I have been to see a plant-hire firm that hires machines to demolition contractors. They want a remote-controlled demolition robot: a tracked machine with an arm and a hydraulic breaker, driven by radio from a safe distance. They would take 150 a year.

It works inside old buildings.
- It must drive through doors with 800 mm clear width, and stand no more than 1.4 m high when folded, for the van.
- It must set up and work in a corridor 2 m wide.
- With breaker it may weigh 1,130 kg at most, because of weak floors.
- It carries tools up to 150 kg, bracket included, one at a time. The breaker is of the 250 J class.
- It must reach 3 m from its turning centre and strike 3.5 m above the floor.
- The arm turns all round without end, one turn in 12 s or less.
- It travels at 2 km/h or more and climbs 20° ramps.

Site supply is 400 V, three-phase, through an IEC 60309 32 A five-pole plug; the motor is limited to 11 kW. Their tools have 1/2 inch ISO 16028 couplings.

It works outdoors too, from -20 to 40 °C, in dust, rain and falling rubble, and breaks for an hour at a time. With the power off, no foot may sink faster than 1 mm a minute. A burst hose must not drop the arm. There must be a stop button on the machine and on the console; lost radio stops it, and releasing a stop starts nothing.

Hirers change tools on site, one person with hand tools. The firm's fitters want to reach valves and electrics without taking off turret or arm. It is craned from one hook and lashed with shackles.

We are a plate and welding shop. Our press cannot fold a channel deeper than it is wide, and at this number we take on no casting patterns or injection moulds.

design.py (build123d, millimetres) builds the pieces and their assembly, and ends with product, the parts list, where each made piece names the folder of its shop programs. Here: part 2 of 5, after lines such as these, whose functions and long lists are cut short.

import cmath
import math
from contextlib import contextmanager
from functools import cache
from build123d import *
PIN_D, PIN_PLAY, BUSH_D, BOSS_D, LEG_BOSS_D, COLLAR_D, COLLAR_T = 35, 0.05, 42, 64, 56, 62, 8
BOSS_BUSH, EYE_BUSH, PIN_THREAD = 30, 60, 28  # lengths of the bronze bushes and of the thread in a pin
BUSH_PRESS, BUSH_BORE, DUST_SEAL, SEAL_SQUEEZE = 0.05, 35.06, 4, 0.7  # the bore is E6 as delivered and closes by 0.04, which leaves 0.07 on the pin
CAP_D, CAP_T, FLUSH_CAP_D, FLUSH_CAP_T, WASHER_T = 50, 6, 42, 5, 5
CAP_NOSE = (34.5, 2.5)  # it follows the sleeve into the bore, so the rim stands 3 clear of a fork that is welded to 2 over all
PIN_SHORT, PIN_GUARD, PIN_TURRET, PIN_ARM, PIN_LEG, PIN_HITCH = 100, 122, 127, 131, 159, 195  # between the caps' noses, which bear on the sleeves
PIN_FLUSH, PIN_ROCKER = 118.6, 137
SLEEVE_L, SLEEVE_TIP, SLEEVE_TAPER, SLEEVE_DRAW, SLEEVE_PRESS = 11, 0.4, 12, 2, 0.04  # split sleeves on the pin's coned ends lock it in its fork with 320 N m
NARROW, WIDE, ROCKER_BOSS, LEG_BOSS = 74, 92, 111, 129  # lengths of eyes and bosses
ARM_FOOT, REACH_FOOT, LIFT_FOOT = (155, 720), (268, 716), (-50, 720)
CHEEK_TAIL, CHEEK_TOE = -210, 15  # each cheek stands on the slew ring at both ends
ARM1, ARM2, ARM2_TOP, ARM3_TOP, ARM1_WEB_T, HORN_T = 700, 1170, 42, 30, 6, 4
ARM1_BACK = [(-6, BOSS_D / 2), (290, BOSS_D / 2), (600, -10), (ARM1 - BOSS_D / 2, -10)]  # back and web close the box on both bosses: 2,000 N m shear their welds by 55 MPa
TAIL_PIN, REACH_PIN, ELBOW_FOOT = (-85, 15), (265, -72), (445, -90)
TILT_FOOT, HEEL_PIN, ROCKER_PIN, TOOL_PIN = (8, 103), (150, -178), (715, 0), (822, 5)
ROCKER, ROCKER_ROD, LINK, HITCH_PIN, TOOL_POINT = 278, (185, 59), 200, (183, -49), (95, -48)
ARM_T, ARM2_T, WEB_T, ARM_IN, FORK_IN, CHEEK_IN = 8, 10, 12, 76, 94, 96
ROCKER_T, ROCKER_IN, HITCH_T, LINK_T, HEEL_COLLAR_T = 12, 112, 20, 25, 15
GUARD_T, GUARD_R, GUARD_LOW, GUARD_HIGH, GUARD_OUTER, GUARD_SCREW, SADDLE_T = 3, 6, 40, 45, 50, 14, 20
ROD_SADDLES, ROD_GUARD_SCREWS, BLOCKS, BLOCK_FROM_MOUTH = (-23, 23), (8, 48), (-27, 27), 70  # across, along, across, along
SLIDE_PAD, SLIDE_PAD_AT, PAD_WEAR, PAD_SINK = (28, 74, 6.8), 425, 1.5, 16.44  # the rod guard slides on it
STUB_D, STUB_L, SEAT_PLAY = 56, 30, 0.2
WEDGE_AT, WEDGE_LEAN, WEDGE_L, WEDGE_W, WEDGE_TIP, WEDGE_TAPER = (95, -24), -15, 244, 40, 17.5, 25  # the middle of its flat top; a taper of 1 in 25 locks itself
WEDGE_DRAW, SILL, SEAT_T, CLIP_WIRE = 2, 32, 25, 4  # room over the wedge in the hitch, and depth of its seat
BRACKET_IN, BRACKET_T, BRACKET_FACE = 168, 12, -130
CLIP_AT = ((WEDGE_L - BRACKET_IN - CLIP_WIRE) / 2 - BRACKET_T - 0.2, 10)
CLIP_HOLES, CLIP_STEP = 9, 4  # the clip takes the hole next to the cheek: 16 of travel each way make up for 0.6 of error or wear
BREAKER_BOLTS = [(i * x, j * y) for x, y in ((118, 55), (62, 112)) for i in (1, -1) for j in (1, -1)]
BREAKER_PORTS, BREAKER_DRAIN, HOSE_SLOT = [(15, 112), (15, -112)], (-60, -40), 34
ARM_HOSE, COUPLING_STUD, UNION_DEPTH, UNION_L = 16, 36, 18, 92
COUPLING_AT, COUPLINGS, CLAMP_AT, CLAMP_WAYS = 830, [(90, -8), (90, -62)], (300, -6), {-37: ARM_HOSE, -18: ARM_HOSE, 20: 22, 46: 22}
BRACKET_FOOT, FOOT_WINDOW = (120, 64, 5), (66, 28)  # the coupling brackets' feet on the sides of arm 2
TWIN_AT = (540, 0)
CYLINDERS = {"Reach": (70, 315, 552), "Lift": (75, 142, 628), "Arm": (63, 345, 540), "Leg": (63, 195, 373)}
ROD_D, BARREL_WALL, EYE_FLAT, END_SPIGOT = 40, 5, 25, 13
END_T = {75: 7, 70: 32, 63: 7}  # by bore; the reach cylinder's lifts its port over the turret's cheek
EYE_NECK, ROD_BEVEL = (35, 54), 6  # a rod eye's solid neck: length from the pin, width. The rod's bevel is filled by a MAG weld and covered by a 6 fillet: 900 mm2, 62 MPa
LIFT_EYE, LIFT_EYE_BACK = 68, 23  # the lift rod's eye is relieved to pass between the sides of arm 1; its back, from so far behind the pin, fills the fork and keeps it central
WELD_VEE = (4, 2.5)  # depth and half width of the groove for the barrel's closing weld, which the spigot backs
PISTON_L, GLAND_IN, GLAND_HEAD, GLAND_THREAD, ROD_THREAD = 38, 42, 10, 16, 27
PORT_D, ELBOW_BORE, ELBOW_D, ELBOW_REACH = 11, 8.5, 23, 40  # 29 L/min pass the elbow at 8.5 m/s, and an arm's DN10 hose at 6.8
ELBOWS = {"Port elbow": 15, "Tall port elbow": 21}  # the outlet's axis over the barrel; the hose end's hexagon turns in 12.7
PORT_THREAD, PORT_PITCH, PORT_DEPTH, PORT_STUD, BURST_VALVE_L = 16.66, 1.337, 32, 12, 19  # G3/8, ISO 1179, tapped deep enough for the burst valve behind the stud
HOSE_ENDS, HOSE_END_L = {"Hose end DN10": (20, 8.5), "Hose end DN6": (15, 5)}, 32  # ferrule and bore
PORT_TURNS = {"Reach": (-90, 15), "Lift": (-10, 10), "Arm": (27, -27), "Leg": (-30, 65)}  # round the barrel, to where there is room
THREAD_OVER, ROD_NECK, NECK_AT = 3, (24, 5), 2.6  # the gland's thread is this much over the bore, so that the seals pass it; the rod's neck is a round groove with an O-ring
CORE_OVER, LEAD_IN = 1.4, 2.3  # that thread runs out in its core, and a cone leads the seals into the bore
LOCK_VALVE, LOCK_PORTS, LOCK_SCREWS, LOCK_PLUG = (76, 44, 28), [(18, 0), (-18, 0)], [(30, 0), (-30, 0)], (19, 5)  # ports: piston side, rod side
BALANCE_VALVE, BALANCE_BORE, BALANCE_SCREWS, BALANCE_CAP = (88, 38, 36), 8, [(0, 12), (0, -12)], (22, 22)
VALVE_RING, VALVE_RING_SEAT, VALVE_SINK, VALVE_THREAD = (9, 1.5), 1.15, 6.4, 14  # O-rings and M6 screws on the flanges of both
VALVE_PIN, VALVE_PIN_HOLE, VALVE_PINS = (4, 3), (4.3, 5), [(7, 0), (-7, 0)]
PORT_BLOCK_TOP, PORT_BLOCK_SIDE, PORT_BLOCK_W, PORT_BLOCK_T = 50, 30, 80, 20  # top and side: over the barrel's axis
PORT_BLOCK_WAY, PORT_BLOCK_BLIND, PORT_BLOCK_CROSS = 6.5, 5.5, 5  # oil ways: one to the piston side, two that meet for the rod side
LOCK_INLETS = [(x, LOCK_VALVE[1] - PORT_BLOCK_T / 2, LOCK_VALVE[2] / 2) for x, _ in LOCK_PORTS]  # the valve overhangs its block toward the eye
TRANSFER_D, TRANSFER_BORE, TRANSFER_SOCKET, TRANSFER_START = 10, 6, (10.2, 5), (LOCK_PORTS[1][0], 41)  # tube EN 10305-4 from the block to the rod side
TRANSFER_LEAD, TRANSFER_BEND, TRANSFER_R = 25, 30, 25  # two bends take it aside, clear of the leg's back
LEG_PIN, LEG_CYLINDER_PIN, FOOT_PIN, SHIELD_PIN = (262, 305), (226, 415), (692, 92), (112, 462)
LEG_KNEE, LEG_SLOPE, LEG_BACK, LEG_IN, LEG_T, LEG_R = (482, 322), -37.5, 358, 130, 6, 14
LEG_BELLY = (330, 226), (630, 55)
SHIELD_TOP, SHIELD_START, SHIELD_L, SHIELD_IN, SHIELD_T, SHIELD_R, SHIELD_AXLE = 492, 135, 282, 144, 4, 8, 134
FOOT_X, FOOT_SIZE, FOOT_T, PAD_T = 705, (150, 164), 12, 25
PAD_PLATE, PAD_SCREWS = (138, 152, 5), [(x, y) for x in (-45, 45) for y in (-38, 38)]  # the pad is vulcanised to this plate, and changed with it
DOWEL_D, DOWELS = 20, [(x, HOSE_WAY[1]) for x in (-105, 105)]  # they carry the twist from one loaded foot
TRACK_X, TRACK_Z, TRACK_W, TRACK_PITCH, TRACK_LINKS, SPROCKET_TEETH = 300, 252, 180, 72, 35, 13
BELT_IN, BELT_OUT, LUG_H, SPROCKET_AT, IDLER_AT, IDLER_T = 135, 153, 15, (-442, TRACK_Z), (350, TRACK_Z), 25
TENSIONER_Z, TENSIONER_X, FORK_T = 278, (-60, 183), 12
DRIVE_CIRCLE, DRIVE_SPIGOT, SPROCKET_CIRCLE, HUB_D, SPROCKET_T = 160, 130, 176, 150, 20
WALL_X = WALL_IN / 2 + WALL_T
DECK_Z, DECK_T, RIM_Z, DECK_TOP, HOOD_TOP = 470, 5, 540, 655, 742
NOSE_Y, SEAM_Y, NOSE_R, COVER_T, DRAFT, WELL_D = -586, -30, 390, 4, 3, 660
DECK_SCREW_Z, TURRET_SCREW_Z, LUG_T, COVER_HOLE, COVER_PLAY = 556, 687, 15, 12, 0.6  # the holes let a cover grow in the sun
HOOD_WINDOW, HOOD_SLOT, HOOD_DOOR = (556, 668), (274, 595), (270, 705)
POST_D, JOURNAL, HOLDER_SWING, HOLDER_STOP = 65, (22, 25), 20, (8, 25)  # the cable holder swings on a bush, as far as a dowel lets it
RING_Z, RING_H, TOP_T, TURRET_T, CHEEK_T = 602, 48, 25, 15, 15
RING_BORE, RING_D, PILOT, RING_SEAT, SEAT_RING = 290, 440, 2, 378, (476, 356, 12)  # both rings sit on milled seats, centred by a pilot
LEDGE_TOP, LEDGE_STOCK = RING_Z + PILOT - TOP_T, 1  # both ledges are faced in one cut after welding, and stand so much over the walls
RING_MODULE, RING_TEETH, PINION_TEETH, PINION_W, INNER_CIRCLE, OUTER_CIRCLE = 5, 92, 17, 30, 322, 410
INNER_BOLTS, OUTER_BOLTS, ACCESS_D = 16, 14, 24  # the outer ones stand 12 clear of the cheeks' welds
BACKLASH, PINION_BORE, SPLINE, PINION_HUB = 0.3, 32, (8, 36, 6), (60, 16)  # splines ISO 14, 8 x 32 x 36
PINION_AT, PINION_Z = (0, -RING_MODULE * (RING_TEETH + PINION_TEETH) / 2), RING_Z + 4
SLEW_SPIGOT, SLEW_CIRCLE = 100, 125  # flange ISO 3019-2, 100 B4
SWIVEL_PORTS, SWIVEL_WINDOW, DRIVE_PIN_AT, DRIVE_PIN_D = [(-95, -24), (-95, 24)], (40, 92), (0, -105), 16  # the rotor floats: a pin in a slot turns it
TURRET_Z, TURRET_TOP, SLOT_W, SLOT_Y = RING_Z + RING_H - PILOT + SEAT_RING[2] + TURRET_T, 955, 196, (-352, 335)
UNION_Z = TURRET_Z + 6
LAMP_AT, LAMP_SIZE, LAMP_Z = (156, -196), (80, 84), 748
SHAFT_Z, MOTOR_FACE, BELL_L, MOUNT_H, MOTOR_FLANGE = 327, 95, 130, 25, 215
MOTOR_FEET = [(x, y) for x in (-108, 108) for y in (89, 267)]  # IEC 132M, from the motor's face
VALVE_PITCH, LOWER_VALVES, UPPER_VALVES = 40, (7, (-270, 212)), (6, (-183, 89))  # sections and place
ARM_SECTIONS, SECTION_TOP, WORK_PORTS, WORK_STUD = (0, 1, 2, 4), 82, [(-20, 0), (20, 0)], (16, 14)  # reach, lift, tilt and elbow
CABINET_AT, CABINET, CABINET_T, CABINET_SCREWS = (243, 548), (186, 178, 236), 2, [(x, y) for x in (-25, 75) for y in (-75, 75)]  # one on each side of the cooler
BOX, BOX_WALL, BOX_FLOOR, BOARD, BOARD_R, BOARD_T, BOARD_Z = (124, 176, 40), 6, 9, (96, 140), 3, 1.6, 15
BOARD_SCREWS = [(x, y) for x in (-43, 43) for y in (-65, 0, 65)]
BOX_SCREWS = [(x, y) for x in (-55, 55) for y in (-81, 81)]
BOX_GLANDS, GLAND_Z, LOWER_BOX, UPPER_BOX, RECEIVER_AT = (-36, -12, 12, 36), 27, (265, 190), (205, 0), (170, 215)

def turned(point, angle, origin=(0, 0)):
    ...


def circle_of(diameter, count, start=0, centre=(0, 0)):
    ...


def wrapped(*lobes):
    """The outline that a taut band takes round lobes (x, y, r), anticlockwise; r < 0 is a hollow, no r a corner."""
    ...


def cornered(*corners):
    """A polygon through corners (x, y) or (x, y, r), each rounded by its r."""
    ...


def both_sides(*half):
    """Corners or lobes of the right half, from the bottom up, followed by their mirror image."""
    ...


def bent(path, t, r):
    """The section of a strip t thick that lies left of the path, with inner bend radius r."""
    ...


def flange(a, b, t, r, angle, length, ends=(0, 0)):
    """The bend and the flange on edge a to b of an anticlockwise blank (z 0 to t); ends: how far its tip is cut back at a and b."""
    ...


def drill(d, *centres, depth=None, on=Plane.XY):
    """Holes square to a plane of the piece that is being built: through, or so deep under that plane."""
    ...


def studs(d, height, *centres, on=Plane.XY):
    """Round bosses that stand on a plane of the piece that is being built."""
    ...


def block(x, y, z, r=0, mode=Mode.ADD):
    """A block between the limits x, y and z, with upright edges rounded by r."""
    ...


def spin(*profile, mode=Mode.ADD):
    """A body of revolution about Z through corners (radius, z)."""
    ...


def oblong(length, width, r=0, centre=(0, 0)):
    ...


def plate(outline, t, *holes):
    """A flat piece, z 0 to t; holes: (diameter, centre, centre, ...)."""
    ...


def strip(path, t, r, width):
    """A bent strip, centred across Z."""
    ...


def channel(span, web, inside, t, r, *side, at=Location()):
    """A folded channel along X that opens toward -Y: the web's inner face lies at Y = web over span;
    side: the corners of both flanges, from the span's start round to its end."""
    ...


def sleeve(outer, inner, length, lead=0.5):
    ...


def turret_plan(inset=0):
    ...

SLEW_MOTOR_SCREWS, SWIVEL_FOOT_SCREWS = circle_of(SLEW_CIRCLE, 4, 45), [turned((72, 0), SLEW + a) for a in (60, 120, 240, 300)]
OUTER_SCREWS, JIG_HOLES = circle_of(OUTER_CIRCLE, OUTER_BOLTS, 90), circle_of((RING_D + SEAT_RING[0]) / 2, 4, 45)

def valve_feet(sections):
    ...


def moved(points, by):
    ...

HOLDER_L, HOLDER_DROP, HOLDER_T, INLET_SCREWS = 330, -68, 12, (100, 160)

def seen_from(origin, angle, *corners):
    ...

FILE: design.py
def make_leg_doubler():
    return plate(wrapped((0, 0, COLLAR_D / 2), (46, -24, 36)), COLLAR_T, (PIN_D, (0, 0)))


def make_leg_belly():
    return plate(oblong(math.dist(*LEG_BELLY), LEG_IN), LEG_T)


def make_foot_plate():
    return plate(oblong(*FOOT_SIZE, 22), FOOT_T, (10, *PAD_SCREWS))


def make_pad_plate():
    return plate(oblong(*PAD_PLATE[:2], 16), PAD_PLATE[2], (11, *PAD_SCREWS))


def make_foot_pad():
    rubber = PAD_T - PAD_PLATE[2]
    with BuildPart() as pad:
        extrude(Plane.XY.offset(PAD_T) * oblong(*FOOT_SIZE, 22), -PAD_T, taper=DRAFT)
        extrude(Plane.XY.offset(rubber) * oblong(*PAD_PLATE[:2], 16), PAD_PLATE[2], mode=Mode.SUBTRACT)
        with Locations(*[(*centre, rubber / 2) for centre in PAD_SCREWS]):
            Cone(11, 10, rubber, mode=Mode.SUBTRACT)
    return pad.part


# The shield's sloping web lies on the leg's back.
LEG_CREST = turned((0, LEG_T), LEG_SLOPE, LEG_KNEE)
SHIELD_ELBOW = (LEG_CREST[0] + (SHIELD_TOP - LEG_CREST[1]) / math.tan(math.radians(LEG_SLOPE)), SHIELD_TOP)


def make_leg_shield():
    x, gap = SHIELD_ELBOW[0], 7
    apron = seen_from(SHIELD_ELBOW, LEG_SLOPE, (x - 8, 455), (290, 385, 30), (328, 335, 20), (360, 305, 10), (395, 342, 22), (455, 322, 10))
    with BuildPart() as shield:
        channel((SHIELD_START, x - gap), SHIELD_TOP, SHIELD_IN, SHIELD_T, SHIELD_R, (96, 478, 10), (96, 446, 12), (150, 446, 20), (190, 456, 20), (x - 13, 456))
        channel((gap, SHIELD_L), 0, SHIELD_IN, SHIELD_T, SHIELD_R, *apron, at=Pos(*SHIELD_ELBOW) * Rot(0, 0, LEG_SLOPE))
        extrude(bent([(x - gap - 1, SHIELD_TOP), SHIELD_ELBOW, turned((gap + 1, 0), LEG_SLOPE, SHIELD_ELBOW)], SHIELD_T, SHIELD_R), SHIELD_IN / 2 - SHIELD_R, both=True)
        drill(12.3, SHIELD_PIN)
    return shield.part


def make_shield_axle():
    with BuildPart() as axle:
        studs(20, SHIELD_AXLE)
        chamfer(axle.edges().filter_by(GeomType.CIRCLE), 1)
        for end in (Plane.XY.offset(SHIELD_AXLE), Plane.YX):
            drill(10, depth=22, on=end)
    return axle.part


# ---------------------------------------------------------------- pivots
def cone(depth):
    """The radius at which pin and sleeve meet, so deep under the cap."""
    return PIN_D / 2 - SLEEVE_TIP - (SLEEVE_L - depth) * math.tan(math.radians(SLEEVE_TAPER))


def pin(span, thread=12, depth=PIN_THREAD):
    length, r, tip = span - 2 * SLEEVE_DRAW, (PIN_D - PIN_PLAY) / 2, cone(SLEEVE_DRAW)
    run = (r - tip) / math.tan(math.radians(SLEEVE_TAPER))
    with BuildPart() as piece:
        spin((0, 0), (tip, 0), (r, run), (r, length - run), (tip, length), (0, length))
        for end in (Plane.XY.offset(length), Plane.YX):
            drill(thread, depth=depth, on=end)
    return piece.part


def make_short_pin():
    return pin(PIN_SHORT)


def make_guard_pin():
    return pin(PIN_GUARD)


def make_turret_pin():
    return pin(PIN_TURRET)


def make_flush_pin():
    return pin(PIN_FLUSH, 8, depth=20)


def make_arm_pin():
    return pin(PIN_ARM)


def make_rocker_pin():
    return pin(PIN_ROCKER)


def make_leg_pin():
    return pin(PIN_LEG)


def make_hitch_pin():
    return pin(PIN_HITCH)


def cap(d, t, *hole):
    nose, step = CAP_NOSE[0] / 2, CAP_NOSE[1]
    with BuildPart() as piece:
        spin((nose, 0), (nose, step), (d / 2, step), (d / 2, t - 0.5), (d / 2 - 0.5, t), *hole)
    return piece.part


def make_pin_cap():
    return cap(CAP_D, CAP_T, (6.5, CAP_T), (6.5, 0))


def make_flush_cap():
    return cap(FLUSH_CAP_D, FLUSH_CAP_T, (9, FLUSH_CAP_T), (4.5, 0.5), (4.5, 0))


def make_end_washer():
    return sleeve(CAP_D, 13, WASHER_T, 0)


def make_pin_collar():
    return sleeve(COLLAR_D, PIN_D, COLLAR_T, 0)


def make_heel_collar():
    return sleeve(COLLAR_D, PIN_D, HEEL_COLLAR_T, 0)


def make_arm_boss():
    return sleeve(BOSS_D, BUSH_D, WIDE)


def make_rocker_boss():
    return sleeve(BOSS_D, BUSH_D, ROCKER_BOSS)


def make_leg_boss():
    return sleeve(LEG_BOSS_D, BUSH_D, LEG_BOSS)


# ---------------------------------------------------------------- cylinders (turned pieces along Z, from the foot toward the rod)
def eye(length):
    with BuildPart() as piece:
        add(sleeve(BOSS_D, BUSH_D, length))
        block((EYE_FLAT, BOSS_D), (-BOSS_D, BOSS_D), (0, length), mode=Mode.SUBTRACT)
    return piece.part


def make_narrow_eye():
    return eye(NARROW)


def make_wide_eye():
    return eye(WIDE)


def rod_eye_outline():
    return wrapped((0, 0, BOSS_D / 2), (EYE_NECK[0], -EYE_NECK[1] / 2), (EYE_NECK[0], EYE_NECK[1] / 2))


def rod_eye(length):
    with BuildPart() as piece:
        extrude(rod_eye_outline(), length)
        drill(BUSH_D)
        chamfer([edge for edge in piece.edges() if edge.is_closed], 0.5)
    return piece.part


def make_narrow_rod_eye():
    return rod_eye(NARROW)


def make_wide_rod_eye():
    return rod_eye(WIDE)

def make_lift_rod_eye():
    relief = (WIDE - LIFT_EYE) / 2
    with BuildPart() as piece:
        extrude(rod_eye_outline(), WIDE)
        for z in (0, WIDE - relief):
            extrude(Pos(0, 0, z) * oblong(2 * BOSS_D, BOSS_D, 0, (0, LIFT_EYE_BACK - BOSS_D / 2)), relief, mode=Mode.SUBTRACT)
        drill(BUSH_D)
        chamfer([edge for edge in piece.edges() if edge.is_closed], 0.5)
    return piece.part


def barrel_length(kind):
    return END_SPIGOT + PISTON_L + CYLINDERS[kind][1] + GLAND_IN


def ports(kind):
    """Along the barrel and round it."""
    return list(zip((END_SPIGOT + 6, barrel_length(kind) - GLAND_IN - 2), PORT_TURNS[kind]))


def barrel_start(kind):
    return EYE_FLAT + END_T[CYLINDERS[kind][0]]


def blocks_at(kind):
    return barrel_start(kind) + barrel_length(kind) - BLOCK_FROM_MOUTH


def rod_length(kind):
    """From the piston's face to the neck of the eye."""
    return CYLINDERS[kind][2] - barrel_start(kind) - END_SPIGOT - PISTON_L - EYE_NECK[0]


def barrel(kind):
    bore, length = CYLINDERS[kind][0], barrel_length(kind)
    with BuildPart() as tube:
        r = bore / 2 + BARREL_WALL
        spin((bore / 2, 0), (r - WELD_VEE[0], 0), (r, WELD_VEE[1]), (r, length), (bore / 2, length))
        drill(bore + THREAD_OVER, depth=GLAND_THREAD, on=Plane.XY.offset(length))
        core, run_out = (bore + CORE_OVER) / 2, length - GLAND_THREAD - LEAD_IN
        spin((0, run_out - LEAD_IN), (bore / 2, run_out - LEAD_IN), (core, run_out), (core, length), (0, length), mode=Mode.SUBTRACT)
        for z, turn in ports(kind):
            drill(PORT_D, (0, z), depth=10, on=Plane.XZ.rotated((0, 0, turn)).offset(bore / 2 + BARREL_WALL))
    return tube.part


def rod(kind, necked=True):
    r, t, length, groove_r = ROD_D / 2, ROD_THREAD / 2, rod_length(kind), ROD_NECK[1] / 2
    with BuildPart() as bar:
        spin((0, -30), (t - 1.5, -30), (t, -28.5), (t, -0.5), (t + 0.5, 0), (r - 1, 0), (r, 3), (r, length - ROD_BEVEL), (r - ROD_BEVEL, length), (0, length))
        if necked:
            with Locations((0, 0, -NECK_AT)):
                Torus(ROD_NECK[0] / 2 + groove_r, groove_r, mode=Mode.SUBTRACT)
    return bar.part


def cylinder_end(bore):
    r, spigot, t = bore / 2 + BARREL_WALL, bore / 2 - 0.1, END_T[bore]
    with BuildPart() as end:
        spin((0, 0), (r - 2, 0), (r, 2), (r, t - WELD_VEE[1]), (r - WELD_VEE[0], t), (spigot, t), (spigot, t + END_SPIGOT - 0.5), (spigot - 0.5, t + END_SPIGOT), (0, t + END_SPIGOT))
    return end.part


PISTON_GROOVE, O_RING_GROOVE, ROD_SEAL_GROOVE, WIPER_GROOVE = (19, 29, 6), (11.5, 17, 2.3), (20, 28, 4), (45, 49, 3)  # from, to, depth
BACKUP_T = 1.4  # the back-up ring lies behind the O-ring, and behind it 4.4 of honed land
WIPER_SHOULDER = 43.5  # open round the wiper's lip, as in ISO 6195


def groove(r, start, end, depth):
    return [(r, start), (r - depth, start), (r - depth, end), (r, end)]


def piston(bore):
    r, seat = bore / 2 - 0.05, ROD_NECK[0] / 2 + 2.4
    with BuildPart() as piece:
        spin((ROD_THREAD / 2, 0), (r - 6, 0), (r - 6, 10), (r - 0.5, 10), (r, 10.5), *groove(r, *PISTON_GROOVE), (r, PISTON_L - 0.5), (r - 0.5, PISTON_L),
             (seat + 1, PISTON_L), (seat, PISTON_L - 1), (seat, PISTON_L - ROD_NECK[1]), (ROD_THREAD / 2, PISTON_L - ROD_NECK[1]))
        drill(6, *circle_of(39, 2), depth=6, on=Plane.YX)  # for a pin spanner
    return piece.part


def gland(bore):
    r, thread, head, inner, top = bore / 2 - 0.05, (bore + THREAD_OVER) / 2, bore / 2 + BARREL_WALL, ROD_D / 2 + 0.05, GLAND_IN + GLAND_HEAD
    with BuildPart() as piece:
        spin((inner, 0), (r - 3, 0), (r - 3, 7), (r - 0.5, 7), (r, 7.5), *groove(r, *O_RING_GROOVE), (r, GLAND_IN - GLAND_THREAD + 1), (thread, GLAND_IN - GLAND_THREAD + 2),
             (thread, GLAND_IN - 4), (thread - 1.5, GLAND_IN - 4), (thread - 1.5, GLAND_IN), (head, GLAND_IN), (head, top - 1), (head - 1, top), (inner, top))
        for start, end, depth in (ROD_SEAL_GROOVE, WIPER_GROOVE):
            drill(ROD_D + 2 * depth, depth=end - start, on=Plane.XY.offset(end))
        drill(WIPER_SHOULDER, depth=top - WIPER_GROOVE[1], on=Plane.XY.offset(top))
        drill(6, *circle_of(bore - 3, 2), depth=5, on=Plane.XY.offset(top))  # for a pin spanner
    return piece.part


def make_reach_barrel():
    return barrel("Reach")


def make_lift_barrel():
    return barrel("Lift")


def make_arm_barrel():
    return barrel("Arm")


def make_leg_barrel():
    return barrel("Leg")


def make_reach_rod():
    return rod("Reach")


def make_lift_rod():
    return rod("Lift")


def make_arm_rod():
    return rod("Arm")


def make_leg_rod():
    return rod("Leg")


def make_cylinder_end_75():
    return cylinder_end(75)


def make_cylinder_end_70():
    return cylinder_end(70)


def make_cylinder_end_63():
    return cylinder_end(63)


def make_piston_75():
    return piston(75)


def make_piston_70():
    return piston(70)


def make_piston_63():
    return piston(63)


def make_gland_75():
    return gland(75)


def make_gland_70():
    return gland(70)


def make_gland_63():
    return gland(63)


def guard(length, web, inside, slant, *holes, window=False):
    """A channel over a cylinder; an eye's pin passes through its flanges. holes, in its web: (diameter, centre, centre, ...)."""
    edge = max(-31, web + 10 - inside)  # the punch needs a channel that is wider than deep
    with BuildPart() as piece:
        channel((-5, length), web, inside, GUARD_T, GUARD_R, (-34, web - 26, 20), (-34, edge, 28), (length - slant, edge, 8))
        drill(PIN_D + 0.5)
        for d, *centres in holes:
            drill(d, *centres, on=Plane.XZ)
        if window:
            extrude(oblong(130, 26, 12.5, (165, 4)), 100, both=True, mode=Mode.SUBTRACT)
    return piece.part


def pair_at(x):
    return [(x, z) for z in BLOCKS]


ROD_GUARD_HOLES = [(x, z) for x in ROD_GUARD_SCREWS for z in ROD_SADDLES]


def barrel_guard(inside):
    """It is screwed down at both ends, and carries the rod guard's pad."""
    return guard(440, GUARD_LOW, inside, 20, (9, (GUARD_SCREW, 0), *pair_at(blocks_at("Arm"))), (7, *pair_at(SLIDE_PAD_AT)), window=True)


def make_lift_guard():
    return guard(480, GUARD_HIGH, 86, 50, (9, (GUARD_SCREW, 0), *pair_at(blocks_at("Lift"))))


def make_mast_guard():
    return guard(480, GUARD_OUTER, 86, 50, (9, *ROD_GUARD_HOLES))


def make_elbow_barrel_guard():
    return barrel_guard(115)


def make_elbow_rod_guard():
    return guard(475, GUARD_OUTER, 126, 85, (9, *ROD_GUARD_HOLES))


def make_tilt_barrel_guard():
    return barrel_guard(93)


def make_tilt_rod_guard():
    return guard(475, GUARD_OUTER, 104, 85, (9, *ROD_GUARD_HOLES))


def saddle(web):
    with BuildPart() as piece:
        block((4, EYE_FLAT - 1), (12, web), (0, SADDLE_T))
        drill(BOSS_D)
        drill(8, (GUARD_SCREW, SADDLE_T / 2), on=Plane.XZ)
    return piece.part


def make_low_saddle():
    return saddle(GUARD_LOW)


def make_high_saddle():
    return saddle(GUARD_HIGH)


def make_rod_saddle():
    start, end = ROD_GUARD_SCREWS[0] - 12, ROD_GUARD_SCREWS[1] + 8
    with BuildPart() as piece:
        extrude(cornered((start, EYE_NECK[1] / 2), (EYE_NECK[0], EYE_NECK[1] / 2), (end, GUARD_OUTER - 16), (end, GUARD_OUTER), (start, GUARD_OUTER)) - rod_eye_outline(), SADDLE_T)
        drill(8, *[(x, SADDLE_T / 2) for x in ROD_GUARD_SCREWS], depth=14, on=Plane.XZ.offset(14 - GUARD_OUTER))
    return piece.part


def barrel_block(bore, top, screw):
    """Seen along the barrel, on whose shoulder it is welded."""
    with BuildPart() as piece:
        block((BLOCKS[1] - 10, BLOCKS[1] + 10), (10, top), (0, SADDLE_T))
        drill(bore + 2 * BARREL_WALL)
        drill(screw, (BLOCKS[1], SADDLE_T / 2), on=Plane.XZ)
    return piece.part


def make_barrel_block_63():
    return barrel_block(63, GUARD_LOW, 8)


def make_barrel_block_70():
    return barrel_block(70, GUARD_LOW + GUARD_T, 6)


def make_barrel_block_75():
    return barrel_block(75, GUARD_HIGH, 8)


def valve_seat(face, screws):
    """Holes for a flange valve's screws and locating pins."""
    drill(6, *screws, depth=VALVE_THREAD, on=face)
    drill(VALVE_PIN_HOLE[0], *VALVE_PINS, depth=VALVE_PIN_HOLE[1], on=face)


def make_port_block(stock=0):
    """Seen along a leg's barrel, Z toward the rod. One way leads down into the foot port, the other to the transfer tube's socket."""
    top, front = Plane.XZ.offset(-PORT_BLOCK_TOP - stock).reverse(), Plane.XY.offset(PORT_BLOCK_T / 2)
    floor = Plane((TRANSFER_START[0], TRANSFER_START[1] - PORT_BLOCK_BLIND / 2, 0), z_dir=(0, -1, 0))
    with BuildPart() as piece:
        extrude(cornered(*both_sides((0, 0), (PORT_BLOCK_W / 2, PORT_BLOCK_SIDE), (PORT_BLOCK_W / 2, PORT_BLOCK_TOP + stock))), PORT_BLOCK_T / 2, both=True)
        drill(CYLINDERS["Leg"][0] + 2 * BARREL_WALL)
        drill(PORT_BLOCK_WAY, LOCK_PORTS[0], on=top)
        drill(PORT_BLOCK_BLIND, LOCK_PORTS[1], depth=top.origin.Y - floor.origin.Y, on=top)
        with Locations(floor):
            Cone(PORT_BLOCK_BLIND / 2, 0, 0.3 * PORT_BLOCK_BLIND, align=(Align.CENTER, Align.CENTER, Align.MIN), mode=Mode.SUBTRACT)  # the drill's point
        for d, depth in (TRANSFER_SOCKET, (PORT_BLOCK_CROSS, PORT_BLOCK_T / 2)):
            drill(d, TRANSFER_START, depth=depth, on=front)
        valve_seat(top, LOCK_SCREWS)
    return piece.part


TRANSFER_END = turned((0, CYLINDERS["Leg"][0] / 2 + BARREL_WALL + ELBOWS["Port elbow"]), PORT_TURNS["Leg"][1])


def transfer_straights():
    """The tube's three straight lengths; each end stands in its socket."""
    (foot, _), (head, _) = ports("Leg")
    length, bend = head - foot - ELBOW_REACH - PORT_BLOCK_T / 2 + 2 * TRANSFER_SOCKET[1], math.radians(TRANSFER_BEND)
    slant = (math.dist(TRANSFER_START, TRANSFER_END) - 2 * TRANSFER_R * (1 - math.cos(bend))) / math.sin(bend)
    return TRANSFER_LEAD, slant, length - TRANSFER_LEAD - 2 * TRANSFER_R * math.sin(bend) - slant * math.cos(bend)


def make_transfer_tube():
    lead, *straights = transfer_straights()
    with BuildPart() as tube:
        with BuildLine() as path:
            run = Line((0, 0), (lead, 0))
            for angle, length in zip((TRANSFER_BEND, -TRANSFER_BEND), straights):
                arc = JernArc(run @ 1, run % 1, TRANSFER_R, angle)
                run = Line(arc @ 1, arc @ 1 + (arc % 1) * length)
        with BuildSketch(Plane.YZ):
            Circle(TRANSFER_D / 2)
            Circle(TRANSFER_BORE / 2, mode=Mode.SUBTRACT)
        sweep(path=path.line)
    return tube.part


def make_slide_pad():
    with BuildPart() as pad:
        extrude(oblong(*SLIDE_PAD[:2]), SLIDE_PAD[2])
        with Locations(Plane.XY.offset(SLIDE_PAD[2])), Locations(*pair_at(0)):
            CounterSinkHole(3.3, PAD_SINK / 2, counter_sink_angle=90)
    return pad.part


# ---------------------------------------------------------------- turret and arm
def gear(teeth):
    """Involute teeth of 20 degrees, one of them on +X."""
    pitch = RING_MODULE * teeth / 2
    base, root, tip = pitch * math.cos(math.radians(20)), pitch - 1.25 * RING_MODULE, pitch + RING_MODULE

    def unrolled(r):
        pressure = math.acos(min(1, base / r))
        return math.tan(pressure) - pressure

    def at(r, side, k):
        half = (math.pi * RING_MODULE / 2 - BACKLASH) / (2 * pitch) + unrolled(pitch) - unrolled(r)
        return turned((r, 0), 360 * k / teeth + side * math.degrees(half))

    low, edges = max(base, root), []
    for k in range(teeth):
        for side in (-1, 1):
            edges.append(Edge.make_three_point_arc(*[at(r, side, k) for r in (low, (low + tip) / 2 - 0.7, tip)]))
            if low > root:
                edges.append(Edge.make_line(at(root, side, k), at(low, side, k)))
        edges += [Edge.make_line(at(tip, -1, k), at(tip, 1, k)), Edge.make_three_point_arc(at(root, 1, k), at(root, 0, k + 0.5), at(root, -1, k + 1))]
    face = Face(Wire(edges))
    return face if face.normal_at().Z > 0 else -face


def splines(play=0, bore=PINION_BORE):
    count, outer, width = SPLINE
    with BuildSketch(mode=Mode.PRIVATE) as section:
        with PolarLocations(0, count // 2, angular_range=180):
            Rectangle(outer - 2 * play, width - play)
        Circle((bore - play / 3) / 2)  # it centres on this diameter
    return section.sketch


def make_slew_pinion():
    with BuildPart() as pinion:
        extrude(gear(PINION_TEETH), PINION_W)
        fillet(pinion.edges().filter_by(Axis.Z).group_by(lambda edge: round(edge.center().length))[0], 2.4)
        studs(PINION_HUB[0], -PINION_HUB[1])
        extrude(splines(), PINION_W, both=True, mode=Mode.SUBTRACT)
    return pinion.part


RECEIVER_SCREWS = [(-58, 0), (58, 0)]


def make_turret_plate():
    with BuildPart() as base:
        extrude(turret_plan(7), TURRET_T)
        with Locations(Plane.XY.offset(TURRET_T)), Locations(*OUTER_SCREWS):
            CounterSinkHole(6.75, 13.5, counter_sink_angle=90)
        for side in (1, -1):
            extrude(oblong(*SWIVEL_WINDOW, 16, (side * SWIVEL_PORTS[0][0], 0)), TURRET_T, mode=Mode.SUBTRACT)
        extrude(oblong(DRIVE_PIN_D + 0.5, DRIVE_PIN_D + 10, 4, DRIVE_PIN_AT), TURRET_T, mode=Mode.SUBTRACT)
        drill(ACCESS_D, (0, INNER_CIRCLE / 2))  # a key reaches the inner ring's screws through it
        drill(8, *moved(valve_feet(UPPER_VALVES[0]), UPPER_VALVES[1]))
        drill(6, *moved(BOX_SCREWS, UPPER_BOX), *moved(RECEIVER_SCREWS, RECEIVER_AT))
    return base.part


def make_seat_ring(milled=True):
    with BuildPart() as ring:
        add(sleeve(*SEAT_RING, 0))
        drill(13.5, *OUTER_SCREWS)
        drill(6.6, *JIG_HOLES)
        if milled:
            drill(RING_D + 0.1, depth=PILOT, on=Plane.XY.offset(SEAT_RING[2]))
    return ring.part


def make_turret_cheek():
    outline = wrapped((CHEEK_TAIL, TURRET_Z), (308, TURRET_Z), (*REACH_FOOT, 36), (70, 1055, -300), (*LIFT_FOOT, 40), (CHEEK_TAIL, TURRET_Z + CHEEK_TOE))
    return plate(outline, CHEEK_T, (PIN_D, ARM_FOOT, REACH_FOOT, LIFT_FOOT))


def make_lamp_post():
    with BuildPart() as post:
        studs(16, LAMP_Z - TURRET_Z)
        chamfer(post.edges().filter_by(GeomType.CIRCLE), 1)
        drill(8, depth=18, on=Plane.XY.offset(LAMP_Z - TURRET_Z))
    return post.part


def make_first_arm_side():
    return plate(wrapped((0, 0, 42), (ARM1, 0, 42), (622, 54, -40), (490, -42, 100), (380, -244, 300)), ARM_T, (BOSS_D + 0.3, (0, 0), (ARM1, 0)), (8, CLAMP_AT))


def make_first_arm_web():
    return plate(oblong(ARM1 - 2 * ARM1_BACK[0][0], ARM_IN), ARM1_WEB_T)


def make_first_arm_back():
    return strip(ARM1_BACK, ARM2_T, 20, ARM_IN)


def make_second_arm_side():
    outline = wrapped((*TAIL_PIN, 36), (0, 0, 48), (16, -560, -500), (*REACH_PIN, 38), (340, -265, -160), (*ELBOW_FOOT, 36), (682, -345, -300), (ARM2, 0, 40), (ARM2 - 80, -258, 300), (0, 242, -200))
    return plate(outline, ARM2_T, (PIN_D, TAIL_PIN, (0, 0), REACH_PIN, ELBOW_FOOT, (ARM2, 0)), (8, TWIN_AT))


ARM2_BACK = [(88, -12.1), (170, ARM2_TOP - WEB_T), (1115, ARM2_TOP - WEB_T)]  # its root dips to the belly, and closes the box on the neutral axis
ARM2_BELLY = [(80, -20), (1020, -38), (1108, 10)]
ARM3_BELLY = [(210, -88), (320, -43), (ROCKER_PIN[0] - 17.2, -39)]  # it follows the edge of the neck
ARM3_BACK = (45, ROCKER_PIN[0] - 26.5)  # back and belly run on to the rocker's boss, and are welded to it
ARM3_SLOT, ARM3_SLOT_AT = (100, 42, 20), 182  # for two hoses
ARM3_END, ARM3_HORN = ((12, -42), (100, -134)), ((-29.5, 84), (-41.5, 8))


def make_second_arm_back():
    return strip(ARM2_BACK, WEB_T, 25, FORK_IN)


def make_second_arm_belly():
    return strip(ARM2_BELLY, ARM_T, 20, FORK_IN)


def make_coupling_roof():
    with BuildPart() as roof:
        block((-180, 180), (-75, 75), (0, 5))
        for side in (1, -1):
            add(flange((-180 * side, -75 * side), (180 * side, -75 * side), 5, 10, -20, 48, (25, 25)))
    return roof.part


def make_coupling_bracket():
    inner = FORK_IN / 2 + ARM2_T
    return plate(cornered((inner, 20), (inner, -38), (69, -44, 5), (69, -86, 12), (114, -86, 16), (114, 20, 16)), ARM_T, (22.5, *COUPLINGS))


def make_bracket_foot():
    return plate(oblong(*BRACKET_FOOT[:2], 10) - oblong(*FOOT_WINDOW, 13), BRACKET_FOOT[2])


def make_third_arm_side():
    outline = wrapped((*TILT_FOOT, 35), (0, 0, 44), (-120, -255, -235), (*HEEL_PIN, 35), (355, -217, -170), (*ROCKER_PIN, 42), (*TOOL_PIN, 42), (225, 240, -200))
    return plate(outline, ARM_T, (BOSS_D + 0.3, (0, 0), ROCKER_PIN, TOOL_PIN), (PIN_D, TILT_FOOT, HEEL_PIN))


def make_third_arm_back():
    return plate(oblong(ARM3_BACK[1] - ARM3_BACK[0], ARM_IN) - oblong(*ARM3_SLOT, (ARM3_SLOT_AT - sum(ARM3_BACK) / 2, 0)), WEB_T)


def make_third_arm_belly():
    return strip(ARM3_BELLY, WEB_T, 25, ARM_IN)


def make_third_arm_end():
    return plate(oblong(round(math.dist(*ARM3_END)), ARM_IN), LEG_T)


def make_horn_plate():
    return plate(oblong(round(math.dist(*ARM3_HORN)), ARM_IN), HORN_T)


def make_rocker():
    return plate(wrapped((0, 0, 36), (118, -63, -95), (ROCKER, 0, 36), (144, -27, 140)), ROCKER_T, (PIN_D, (0, 0), ROCKER_ROD, (ROCKER, 0)))


def make_tilt_link():
    return plate(oblong(LINK - 20, 48, 0, (LINK / 2, 0)), LINK_T, (BOSS_D, (0, 0), (LINK, 0)))


LOCK = Pos(*WEDGE_AT) * Rot(0, 0, WEDGE_LEAN)


def wedge_depth(z):
    """The wedge's thickness, so far right of the hitch's middle."""
    return WEDGE_TIP + (WEDGE_L / 2 + z) / WEDGE_TAPER


def wedge_slot(top, bottom):
    return LOCK * oblong(WEDGE_W + 1, top + bottom, 1, (0, (top - bottom) / 2))


def make_hitch_plate():
    outline = wrapped((0, 0, 34), (*turned((0, -14), WEDGE_LEAN, WEDGE_AT), 42), (*HITCH_PIN, 36))
    return plate(outline - wedge_slot(WEDGE_DRAW, SILL), HITCH_T, (PIN_D, (0, 0), HITCH_PIN))


def make_wedge_seat():
    """It lies across the hitch, X to the right, with a tab in each plate."""
    inner, outer = FORK_IN / 2, FORK_IN / 2 + HITCH_T
    return plate(cornered((-inner, -SILL), (-inner, -SILL - 12), (inner, -SILL - 12), (inner, -SILL), (outer, -SILL),
                          (outer, -wedge_depth(outer)), (-outer, -wedge_depth(-outer)), (-outer, -SILL)), SEAT_T)


def make_hitch_stub():
    with BuildPart() as stub:
        step = BRACKET_IN / 2 - FORK_IN / 2 - HITCH_T - 0.5
        spin((PIN_D / 2, 0), (31, 0), (31, step), (STUB_D / 2, step), (STUB_D / 2, STUB_L - 1), (STUB_D / 2 - 1, STUB_L), (PIN_D / 2, STUB_L))
    return stub.part


def make_lock_wedge():
    """From its thin end along X; its flat face lies on z = 0. Driven home, it draws the bracket's seats up against the stubs."""
    with BuildPart() as wedge:
        extrude(Plane.XZ * cornered((0, 0), (WEDGE_L, 0), (WEDGE_L, wedge_depth(WEDGE_L / 2)), (0, WEDGE_TIP)), WEDGE_W / 2, both=True)
        drill(CLIP_WIRE + 0.5, *[(CLIP_AT[0] + CLIP_STEP * (k - CLIP_HOLES // 2), CLIP_AT[1] * (1 if k % 2 else -1)) for k in range(CLIP_HOLES)])
    return wedge.part


def make_bracket_cheek():
    """The hook's lip reaches over the rear stub, so that the tool hangs on it until the wedge is in."""
    rear, front = [(x, y + SEAT_PLAY, -STUB_D / 2 - SEAT_PLAY) for x, y in ((0, 0), HITCH_PIN)]
    shoulders = [(*turned((x, 0), WEDGE_LEAN, WEDGE_AT), 18) for x in (18, -14)]
    outline = wrapped((-52, BRACKET_FACE), (215, BRACKET_FACE), (216, -75, 20), (228, -28, 9), front, (142, -38, 12), *shoulders, (30, -6, -STUB_D / 2 - 1), rear,
                      (10, 35.5, 8), (13, 64, -13), (37, 90, 8), (2, 76, 36), (-38, 8, 36))
    window = Pos(36, -95) * Rot(0, 0, WEDGE_LEAN) * oblong(62, 32, 8)
    return plate(outline - wedge_slot(0, SILL) - window, BRACKET_T)


def breaker_top():
    """The hoses go in from the side, with their ends on."""
    outline = cornered(*both_sides((75, -134, 30), (137, -100, 20), (137, 100, 20), (75, 134, 30)))
    return outline - [oblong(HOSE_SLOT, 2 * HOSE_SLOT, 16, (x, y + math.copysign(HOSE_SLOT / 2 + 4, y))) for x, y in BREAKER_PORTS]


def make_bracket_plate():
    return plate(breaker_top(), BRACKET_T, (13.5, *BREAKER_BOLTS), (28, BREAKER_DRAIN))


# ---------------------------------------------------------------- electrics
CABINET_R, RAIL_SCREWS, LID_SCREWS = 3, [(-78, 0), (78, 0)], (-50, 50)
CABINET_GLANDS = [(-60, 178, 25), (-60, 138, 25), (-68, 104, 16), (-72, 212, 16), (-46, 212, 16)]  # y, z and thread, in the wall toward the cooler
BOX_GAP, LID_GAP, FOAM_T, LID_BAR = 0.8, 3.4, 5, 8  # the lids squeeze 1 of rubber by 20% and the foam by 32%
ISOLATOR_AT = (HOOD_WINDOW[0] - CABINET_AT[1], HOOD_WINDOW[1] - DECK_Z)
RAIL_Z, GEAR_PLATE, GEAR_SCREWS = 100, (172, 104, 5), [(x, z) for x in (-60, 60) for z in (78, 162)]  # the switchgear is wired on this plate, and stands upright on the rear wall
VENTS, VENT_HOLE, VENT_T = {"Filter fan": (8, 45), "Outlet filter": (-42, 165)}, 62, 12  # air enters low and leaves high
VENT_SCREWS = [(x, z) for x in (-37, 37) for z in (-37, 37)]


def cabinet(side):
    with BuildPart() as shell:
        w, d, h = CABINET
        extrude(Plane.XZ * bent([(-w / 2, h), (-w / 2, 0), (w / 2 - CABINET_T, 0)], CABINET_T, CABINET_R), d / 2 - CABINET_T, both=True)
        drill(9, *CABINET_SCREWS)
        for y, z, d in CABINET_GLANDS:
            drill(d + 0.3, (y, z), depth=5, on=Plane.YZ.offset(4 - w / 2))
        if side < 0:
            mirror(about=Plane.YZ, mode=Mode.REPLACE)
    return shell.part


def make_cabinet():
    return cabinet(1)


def make_right_cabinet():
    return cabinet(-1)


def make_cabinet_front():
    _, d, h = CABINET
    return plate(oblong(d - 2 * CABINET_T, h, 0, (0, h / 2)), CABINET_T, (22.3, ISOLATOR_AT))


def end_outline():
    w, _, h = CABINET
    return oblong(w, h, 0, (0, h / 2))


def make_cabinet_end():
    return plate(end_outline(), CABINET_T, (6.6, *GEAR_SCREWS))


def make_cabinet_vent_end():
    outline = end_outline() - [oblong(VENT_HOLE, VENT_HOLE, 6, at) for at in VENTS.values()]
    return plate(outline, CABINET_T, *[(5, *moved(VENT_SCREWS, at)) for at in VENTS.values()])


def make_switchgear_plate():
    middle = (GEAR_SCREWS[0][1] + GEAR_SCREWS[1][1]) / 2
    return plate(oblong(*GEAR_PLATE[:2], 4, (0, middle)), GEAR_PLATE[2], (6, *GEAR_SCREWS), (4, *moved(RAIL_SCREWS, (0, RAIL_Z))))


def make_lid_bar():
    return plate(oblong(130, 16), LID_BAR, (4, *[(x, 0) for x in LID_SCREWS]))


def make_cabinet_lid():
    half = CABINET[1] / 2 + LID_BAR
    with BuildPart() as lid:
        extrude(Plane.YZ * bent([(-half, -24), (-half, LID_GAP), (half, LID_GAP), (half, -24)], CABINET_T, CABINET_R), CABINET[0] / 2 + 3, both=True)
        drill(4.5, *[(x, -14) for x in LID_SCREWS], on=Plane.XZ)
    return lid.part


def make_cabinet_gasket():
    return plate(oblong(CABINET[0] + 6, CABINET[1] + 6) - oblong(CABINET[0] - 20, CABINET[1] - 20, 5), FOAM_T)

def box_room():
    x, y = BOX[0] / 2 - BOX_WALL, BOX[1] / 2 - BOX_WALL
    return cornered(*both_sides((x - 8, -y, 8), (x, 12 - y, 8), (x, y - 12, 8), (x - 8, y, 8)))


def make_control_box():
    with BuildPart() as box:
        extrude(oblong(*BOX[:2]), BOX[2])
        extrude(Plane.XY.offset(BOX_FLOOR) * box_room(), BOX[2], mode=Mode.SUBTRACT)
        drill(6.6, *BOX_SCREWS)
        drill(3, *BOARD_SCREWS, depth=7, on=Plane.XY.offset(BOX_FLOOR))
        drill(16, *[(x, GLAND_Z) for x in BOX_GLANDS], depth=BOX_WALL + 1, on=Plane.XZ.offset(BOX_WALL + 1 - BOX[1] / 2))
    return box.part


def make_control_box_gasket():
    with BuildPart() as gasket:
        extrude(oblong(*BOX[:2], 3) - box_room(), 1)
        drill(6.6, *BOX_SCREWS)
    return gasket.part


def make_control_box_lid():
    return plate(oblong(*BOX[:2], 3), 4, (6.6, *BOX_SCREWS))


def make_valve_driver_board():
    return plate(oblong(*BOARD, BOARD_R), BOARD_T, (3.2, *BOARD_SCREWS))


# ---------------------------------------------------------------- bought parts
def hexagon(across, height, z=0, centre=(0, 0), on=Plane.XY, mode=Mode.ADD):
    extrude(on.offset(z) * cornered(*circle_of(across / math.cos(math.pi / 6), 6, 0, centre)), height, mode=mode)


ACROSS_FLATS = {8: 13, 10: 16, 12: 18, 16: 24}
SOCKETS = {3: 2.5, 4: 3, 6: 5, 8: 6, 10: 8, 12: 10}


@cache
def make_screw(name):
    standard, size = name.split()
    d, length = map(int, size[1:].split("x"))
    with BuildPart() as screw:
        studs(d, -length)
        if standard == "ISO4017":
            hexagon(ACROSS_FLATS[d], 0.625 * d)
        elif standard == "ISO4762":
            studs({3: 5.5, 4: 7, 6: 10, 8: 13, 10: 16, 12: 18}[d], d)
            hexagon(SOCKETS[d], d, 0.45 * d, mode=Mode.SUBTRACT)
        elif standard == "ISO7380":
            spin((0, 0), (0.875 * d, 0), (0.875 * d, 0.2 * d), (0.42 * d, 0.55 * d), (0, 0.55 * d))
            hexagon(0.625 * d, d, 0.2 * d, mode=Mode.SUBTRACT)
        else:
            spin((0, -0.62 * d), (d / 2, -0.62 * d), (1.12 * d, 0), (0, 0))
            hexagon(0.625 * d, d, -0.4 * d, mode=Mode.SUBTRACT)
    return screw.part


def make_lock_nut(d):
    with BuildPart() as nut:
        hexagon(ACROSS_FLATS[d], 0.9 * d)
        studs(1.4 * d, 1.2 * d)
        drill(d)
    return nut.part


def make_dowel(d=DOWEL_D, length=40):
    with BuildPart() as dowel:
        studs(d, length)
        chamfer(dowel.edges().filter_by(GeomType.CIRCLE), d / 10)
    return dowel.part


def make_holder_bush():
    return sleeve(JOURNAL[1] + BUSH_PRESS, JOURNAL[0] + 0.06, HOLDER_T - 1, 0.3)


def make_cover_collar():
    """Its neck stands on the lug, so that the screw clamps steel and not the cover."""
    with BuildPart() as collar:
        studs(24, 2)
        studs(10.5, -COVER_T - COVER_PLAY)
        drill(8.4)
    return collar.part


def make_shoulder_screw():
    with BuildPart() as screw:
        spin((0, -16), (5, -16), (5, 0), (6, 0), (6, 10), (9, 10), (9, 18), (8, 19), (0, 19))
        hexagon(6, 5, 14, mode=Mode.SUBTRACT)
    return screw.part


WELD_NUTS = {4: (9, 3.5), 6: (11, 5), 8: (14, 6.5)}  # DIN 929: across flats, height


def make_weld_nut(d):
    with BuildPart() as nut:
        hexagon(*WELD_NUTS[d])
        drill(d)
    return nut.part


def make_bush(length):
    return sleeve(BUSH_D + BUSH_PRESS, BUSH_BORE, length)


def make_dust_seal():
    with BuildPart() as seal:
        spin((PIN_D / 2 + 1, 0), (BUSH_D / 2 + 0.1, 0), (BUSH_D / 2 + 0.1, DUST_SEAL), (PIN_D / 2 - SEAL_SQUEEZE, DUST_SEAL), (PIN_D / 2 - SEAL_SQUEEZE, DUST_SEAL - 1))
    return seal.part


def make_pin_sleeve():
    with BuildPart() as piece:
        spin((cone(0), 0), (cone(SLEEVE_L), -SLEEVE_L), *[((PIN_D + SLEEVE_PRESS) / 2, z) for z in (-SLEEVE_L, 0)])
        block((0, PIN_D), (-0.75, 0.75), (-SLEEVE_L, 0), mode=Mode.SUBTRACT)
    return piece.part


def make_piston_seal(bore):
    start, end, depth = PISTON_GROOVE
    return sleeve(bore + 2 * SEAL_SQUEEZE, bore - 0.1 - 2 * depth, end - start, 1)


def make_rod_seal(start, end, depth):
    return sleeve(ROD_D + 2 * depth, ROD_D - 2 * SEAL_SQUEEZE, end - start)


def make_o_ring(inside, cord=3):
    with BuildPart() as ring:
        Torus((inside + cord) / 2, cord / 2)
    return ring.part


def make_backup_ring(bore):
    return sleeve(bore, bore - 0.1 - 2 * O_RING_GROOVE[2], BACKUP_T, 0)


def make_port_elbow(height, outlet=(PORT_THREAD, PORT_DEPTH), bore=10):
    """It stands on a barrel at the origin, on a round neck for the fillet weld; its hose leaves along +X."""
    r = ELBOW_D / 2
    with BuildPart() as elbow:
        spin((0, -3), (PORT_D / 2 - 0.05, -3), (PORT_D / 2 - 0.05, 0), (9, 0), (9, height), (0, height))
        revolve(Plane.XZ * cornered((-12, height), (ELBOW_REACH, height), (ELBOW_REACH, height + r), (-12, height + r, 2)), Axis((0, 0, height), (1, 0, 0)))
        drill(ELBOW_BORE, depth=height + 9, on=Plane.XY.offset(height + 6))
        for d, depth in (outlet, (bore, ELBOW_REACH)):
            drill(d, (0, height), depth=depth, on=Plane.YZ.offset(ELBOW_REACH))
    return elbow.part


def make_tube_elbow():
    """Its socket is deeper than the tube goes in, and takes up what the lengths stray."""
    return make_port_elbow(ELBOWS["Port elbow"], (TRANSFER_SOCKET[0], TRANSFER_SOCKET[1] + 2), TRANSFER_BORE)


def valve_body(size, middle, cap, ways, screws):
    """A block on its flange, z = 0, with a cartridge in each end, an O-ring seat round each way, two locating pins and two sunk screws."""
    length, width, height = size
    extrude(oblong(length, width, 0, (0, middle)), height)
    hexagon(cap[0], length + 2 * cap[1], -length / 2 - cap[1], (middle, height / 2), Plane.YZ)
    with Locations(*[(*centre, -VALVE_PIN[1]) for centre in VALVE_PINS]):
        add(make_dowel(VALVE_PIN[0], 2 * VALVE_PIN[1]))
    drill(VALVE_RING[0] + 2 * VALVE_RING[1], *ways, depth=VALVE_RING_SEAT, on=Plane.XY.offset(VALVE_RING_SEAT))
    drill(6.6, *screws)
    drill(11, *screws, depth=VALVE_SINK, on=Plane.XY.offset(height))


def make_lock_valve():
    """Two poppets shut the oil in on both sides of the piston, and pressure in either hose lifts the other's poppet. The hoses leave along +Y."""
    _, width, height = LOCK_VALVE
    with BuildPart() as valve:
        valve_body(LOCK_VALVE, (width - PORT_BLOCK_T) / 2, LOCK_PLUG, LOCK_PORTS, LOCK_SCREWS)
        drill(PORT_BLOCK_WAY, *LOCK_PORTS, depth=height / 2, on=Plane.XY.offset(height / 2))
        for inlet in LOCK_INLETS:
            for d, depth in ((PORT_THREAD, PORT_STUD + 2), (ELBOW_BORE, width - 6)):
                drill(d, depth=depth, on=Plane(inlet, z_dir=(0, 1, 0)))
    return valve.part


def make_counterbalance_valve():
    """Oil passes freely to the cylinder, and comes back only past a poppet that the other line's pressure or an overload opens."""
    with BuildPart() as valve:
        valve_body(BALANCE_VALVE, 0, BALANCE_CAP, WORK_PORTS, BALANCE_SCREWS)
        studs(*WORK_STUD, *WORK_PORTS, on=Plane.XY.offset(BALANCE_VALVE[2]))
        drill(BALANCE_BORE, *WORK_PORTS)
    return valve.part


def make_burst_valve():
    """A rush of oil out of the cylinder shuts its sprung disc."""
    return sleeve(PORT_THREAD, ELBOW_BORE, BURST_VALVE_L, 0)


def make_hose_end(ferrule, bore):
    with BuildPart() as end:
        spin((0, -PORT_STUD), (PORT_THREAD / 2, -PORT_STUD), (PORT_THREAD / 2, 0), (6.5, 0), (6.5, 10), (ferrule / 2, 10), (ferrule / 2, HOSE_END_L, 1), (0, HOSE_END_L))
        hexagon(22, 8)
        drill(bore)
    return end.part


def make_rubber_track():
    """In the side plane, from the sprocket's axis."""
    span, pitch_r = IDLER_AT[0] - SPROCKET_AT[0], TRACK_PITCH * SPROCKET_TEETH / (2 * math.pi)
    quarter = math.pi * pitch_r / 2

    def link_at(s):
        if s > TRACK_PITCH * TRACK_LINKS / 2:
            x, angle = link_at(TRACK_PITCH * TRACK_LINKS - s)
            return x, -angle
        run = min(max(s - quarter, 0), span)
        return run, 180 - math.degrees((s - run) / pitch_r)

    def row(section, z0, z1, shift):
        places = [link_at((k + shift) * TRACK_PITCH) for k in range(TRACK_LINKS)]
        return [Solid.extrude(Pos(x, 0, z0) * Rot(0, 0, angle) * section, (0, 0, z1 - z0)) for x, angle in places]

    lug = cornered((BELT_OUT - 3, -20), (BELT_OUT + LUG_H, -12), (BELT_OUT + LUG_H, 12), (BELT_OUT - 3, 20))
    horn = cornered((BELT_IN + 2, -14), (BELT_IN + 2, 14), (BELT_IN - 22, 7), (BELT_IN - 22, -7))
    with BuildPart() as belt:
        extrude(wrapped((0, 0, BELT_OUT), (span, 0, BELT_OUT)) - wrapped((0, 0, BELT_IN), (span, 0, BELT_IN)), TRACK_W / 2, both=True)
        add(row(lug, 14, TRACK_W / 2, 0.3) + row(lug, -TRACK_W / 2, -14, 0.7) + row(horn, 17, 34, 0.5) + row(horn, -34, -17, 0.5))
        add(row(oblong(30, 38, 0, (BELT_IN + 8, 0)), -13, 13, 0), mode=Mode.SUBTRACT)
    return belt.part


HUB_FACE = TRACK_X - SPROCKET_T / 2 - WALL_X


def make_track_motor():
    """From the chassis wall's outer face, Z outward."""
    with BuildPart() as motor:
        spin((0, -55), (DRIVE_SPIGOT / 2, -55, 6), (DRIVE_SPIGOT / 2, 0), (94, 0), (94, 20), (45, 20), (45, 120), (0, 120))
        drill(12, *circle_of(DRIVE_CIRCLE, 6))
    return motor.part


def make_track_hub():
    with BuildPart() as hub:
        r = HUB_D / 2
        spin((45.05, 20.5), (r, 20.5), (r, HUB_FACE - 16), (100, HUB_FACE - 16), (100, HUB_FACE), (r, HUB_FACE), (r, 190, 4), (r - 10, 190), (r - 12, 186), (0, 186), (0, 120.5), (45.05, 120.5))
        drill(10, *circle_of(SPROCKET_CIRCLE, 8))
        for plug in circle_of(84, 2, 60):
            hexagon(17, 5, 186, plug)
        studs(40, 3, on=Plane.XY.offset(186))
    return hub.part


def make_track_tensioner():
    length = TENSIONER_X[1] - TENSIONER_X[0]
    with BuildPart() as unit:
        coils = [c for k in range(7) for c in ((30, 14 + 18 * k), (38, 18 + 18 * k), (38, 26 + 18 * k), (30, 30 + 18 * k))]
        spin((0, 0), (38, 0), (38, 12), *coils, (38, 142), (38, 152), (27, 152), (27, length - 25), (18, length - 25), (18, length), (0, length))
        for end in (Plane.XY.offset(length), Plane.YX):
            drill(16, depth=26, on=end)
    return unit.part


def make_slew_inner_ring():
    with BuildPart() as ring:
        spin((RING_BORE / 2, 0), (185.9, 0), (185.9, 17), (192.9, 24), (185.9, 31), (185.9, RING_H - 4), (RING_BORE / 2, RING_H - 4))
        drill(13.5, *circle_of(INNER_CIRCLE, INNER_BOLTS))
        drill(20, *circle_of(INNER_CIRCLE, INNER_BOLTS), depth=13, on=Plane.XY.offset(RING_H - 4))
    return ring.part


def make_slew_gear_ring():
    with BuildPart() as ring:
        extrude(Plane.XY.offset(4) * gear(RING_TEETH), PINION_W + 2)
        studs(RING_D, RING_H - 4, on=Plane.XY.offset(4))
        spin((0, 0), (186, 0), (186, 17), (193, 24), (186, 31), (186, RING_H), (0, RING_H), mode=Mode.SUBTRACT)
        drill(12, *OUTER_SCREWS, depth=24, on=Plane.XY.offset(RING_H))
    return ring.part


def make_slew_motor():
    """It hangs under the ring plate, from z = 0: bearing housing, valve block, gear set and brake."""
    with BuildPart() as motor:
        extrude(oblong(114, 114, 12), -16)
        spin((0, -232), (54, -232, 6), (54, -178), (48, -178), (48, -125), (51, -125), (51, 0), (SLEW_SPIGOT / 2 - 0.02, 0), (SLEW_SPIGOT / 2 - 0.02, 8), (0, 8))
        block((-32, 32), (0, 62), (-110, -40), 6)
        drill(11, *SLEW_MOTOR_SCREWS)
        drill(45.1, depth=98, on=Plane.XY.offset(8))
    return motor.part


SLEW_SHAFT_END = PINION_Z - LEDGE_TOP + PINION_W - 0.5


def make_slew_motor_shaft():
    shoulder = PINION_Z - LEDGE_TOP - PINION_HUB[1]
    with BuildPart() as shaft:
        spin((0, -89.8), (22.5, -89.8), (22.5, shoulder), (0, shoulder))
        extrude(splines(0.12), SLEW_SHAFT_END)
        drill(12, depth=PIN_THREAD, on=Plane.XY.offset(SLEW_SHAFT_END))
    return shaft.part


def make_swivel_housing():
    with BuildPart() as housing:
        spin((0, -118), (32, -118), (32, -90), (52, -90), (52, TOP_T), (86, TOP_T), (86, TOP_T + 12), (0, TOP_T + 12))
        drill(70.1, depth=TOP_T + 97, on=Plane.XY.offset(TOP_T + 12))
        drill(11, *SWIVEL_FOOT_SCREWS)
    return housing.part


ROTOR_HEAD = TURRET_Z - TURRET_T - 3


def make_swivel_rotor():
    """Its two large ports stand on adapters through the turret plate."""
    top = ROTOR_HEAD - LEDGE_TOP
    with BuildPart() as rotor:
        studs(70, 84.8 + top, on=Plane.XY.offset(-84.8))
        block((-118, 118), (-44, 44), (top - 25, top), 15)
        block((-14, 14), (DRIVE_PIN_AT[1] - 14, 0), (top - 15, top), 10)
        studs(DRIVE_PIN_D, TURRET_Z - ROTOR_HEAD - 1, DRIVE_PIN_AT, on=Plane.XY.offset(top))
        studs(DRIVE_PIN_D + 10, TURRET_Z - TURRET_T - ROTOR_HEAD - 0.3, DRIVE_PIN_AT, on=Plane.XY.offset(top))
        studs(22, UNION_Z + UNION_DEPTH - ROTOR_HEAD, *SWIVEL_PORTS, on=Plane.XY.offset(top))
        for port in SWIVEL_PORTS:
            hexagon(27, 12, top, port)
    return rotor.part


def make_motor_stator():
    """From its flange face; Z toward the pump, Y up."""
    with BuildPart() as motor:
        spin((0, -465), (126, -465, 25), (126, -365), (110, -365), (110, -20), (125, -20), (125, 0), (90, 0), (90, 4), (80, 4), (80, 0), (0, 0))
        with BuildSketch(Plane.XY.offset(-355)) as fins:
            with PolarLocations(118, 17, -22, 238):
                Rectangle(22, 4)
        extrude(fins.sketch, 315)
        for side in (1, -1):
            block(sorted((side * 60, side * 128)), (-132, -116), (-295, -60))
            block(sorted((side * 60, side * 85)), (-120, -65), (-295, -60))
        block((-60, 60), (100, 180), (-270, -150), 8)
        drill(12, *[(x, -y) for x, y in MOTOR_FEET], depth=20, on=Plane.XZ.offset(133))
        drill(12, *circle_of(MOTOR_FLANGE, 4, 45), depth=20)
        drill(40.1, depth=330)
        drill(126, depth=222, on=Plane.XY.offset(-59))
    return motor.part
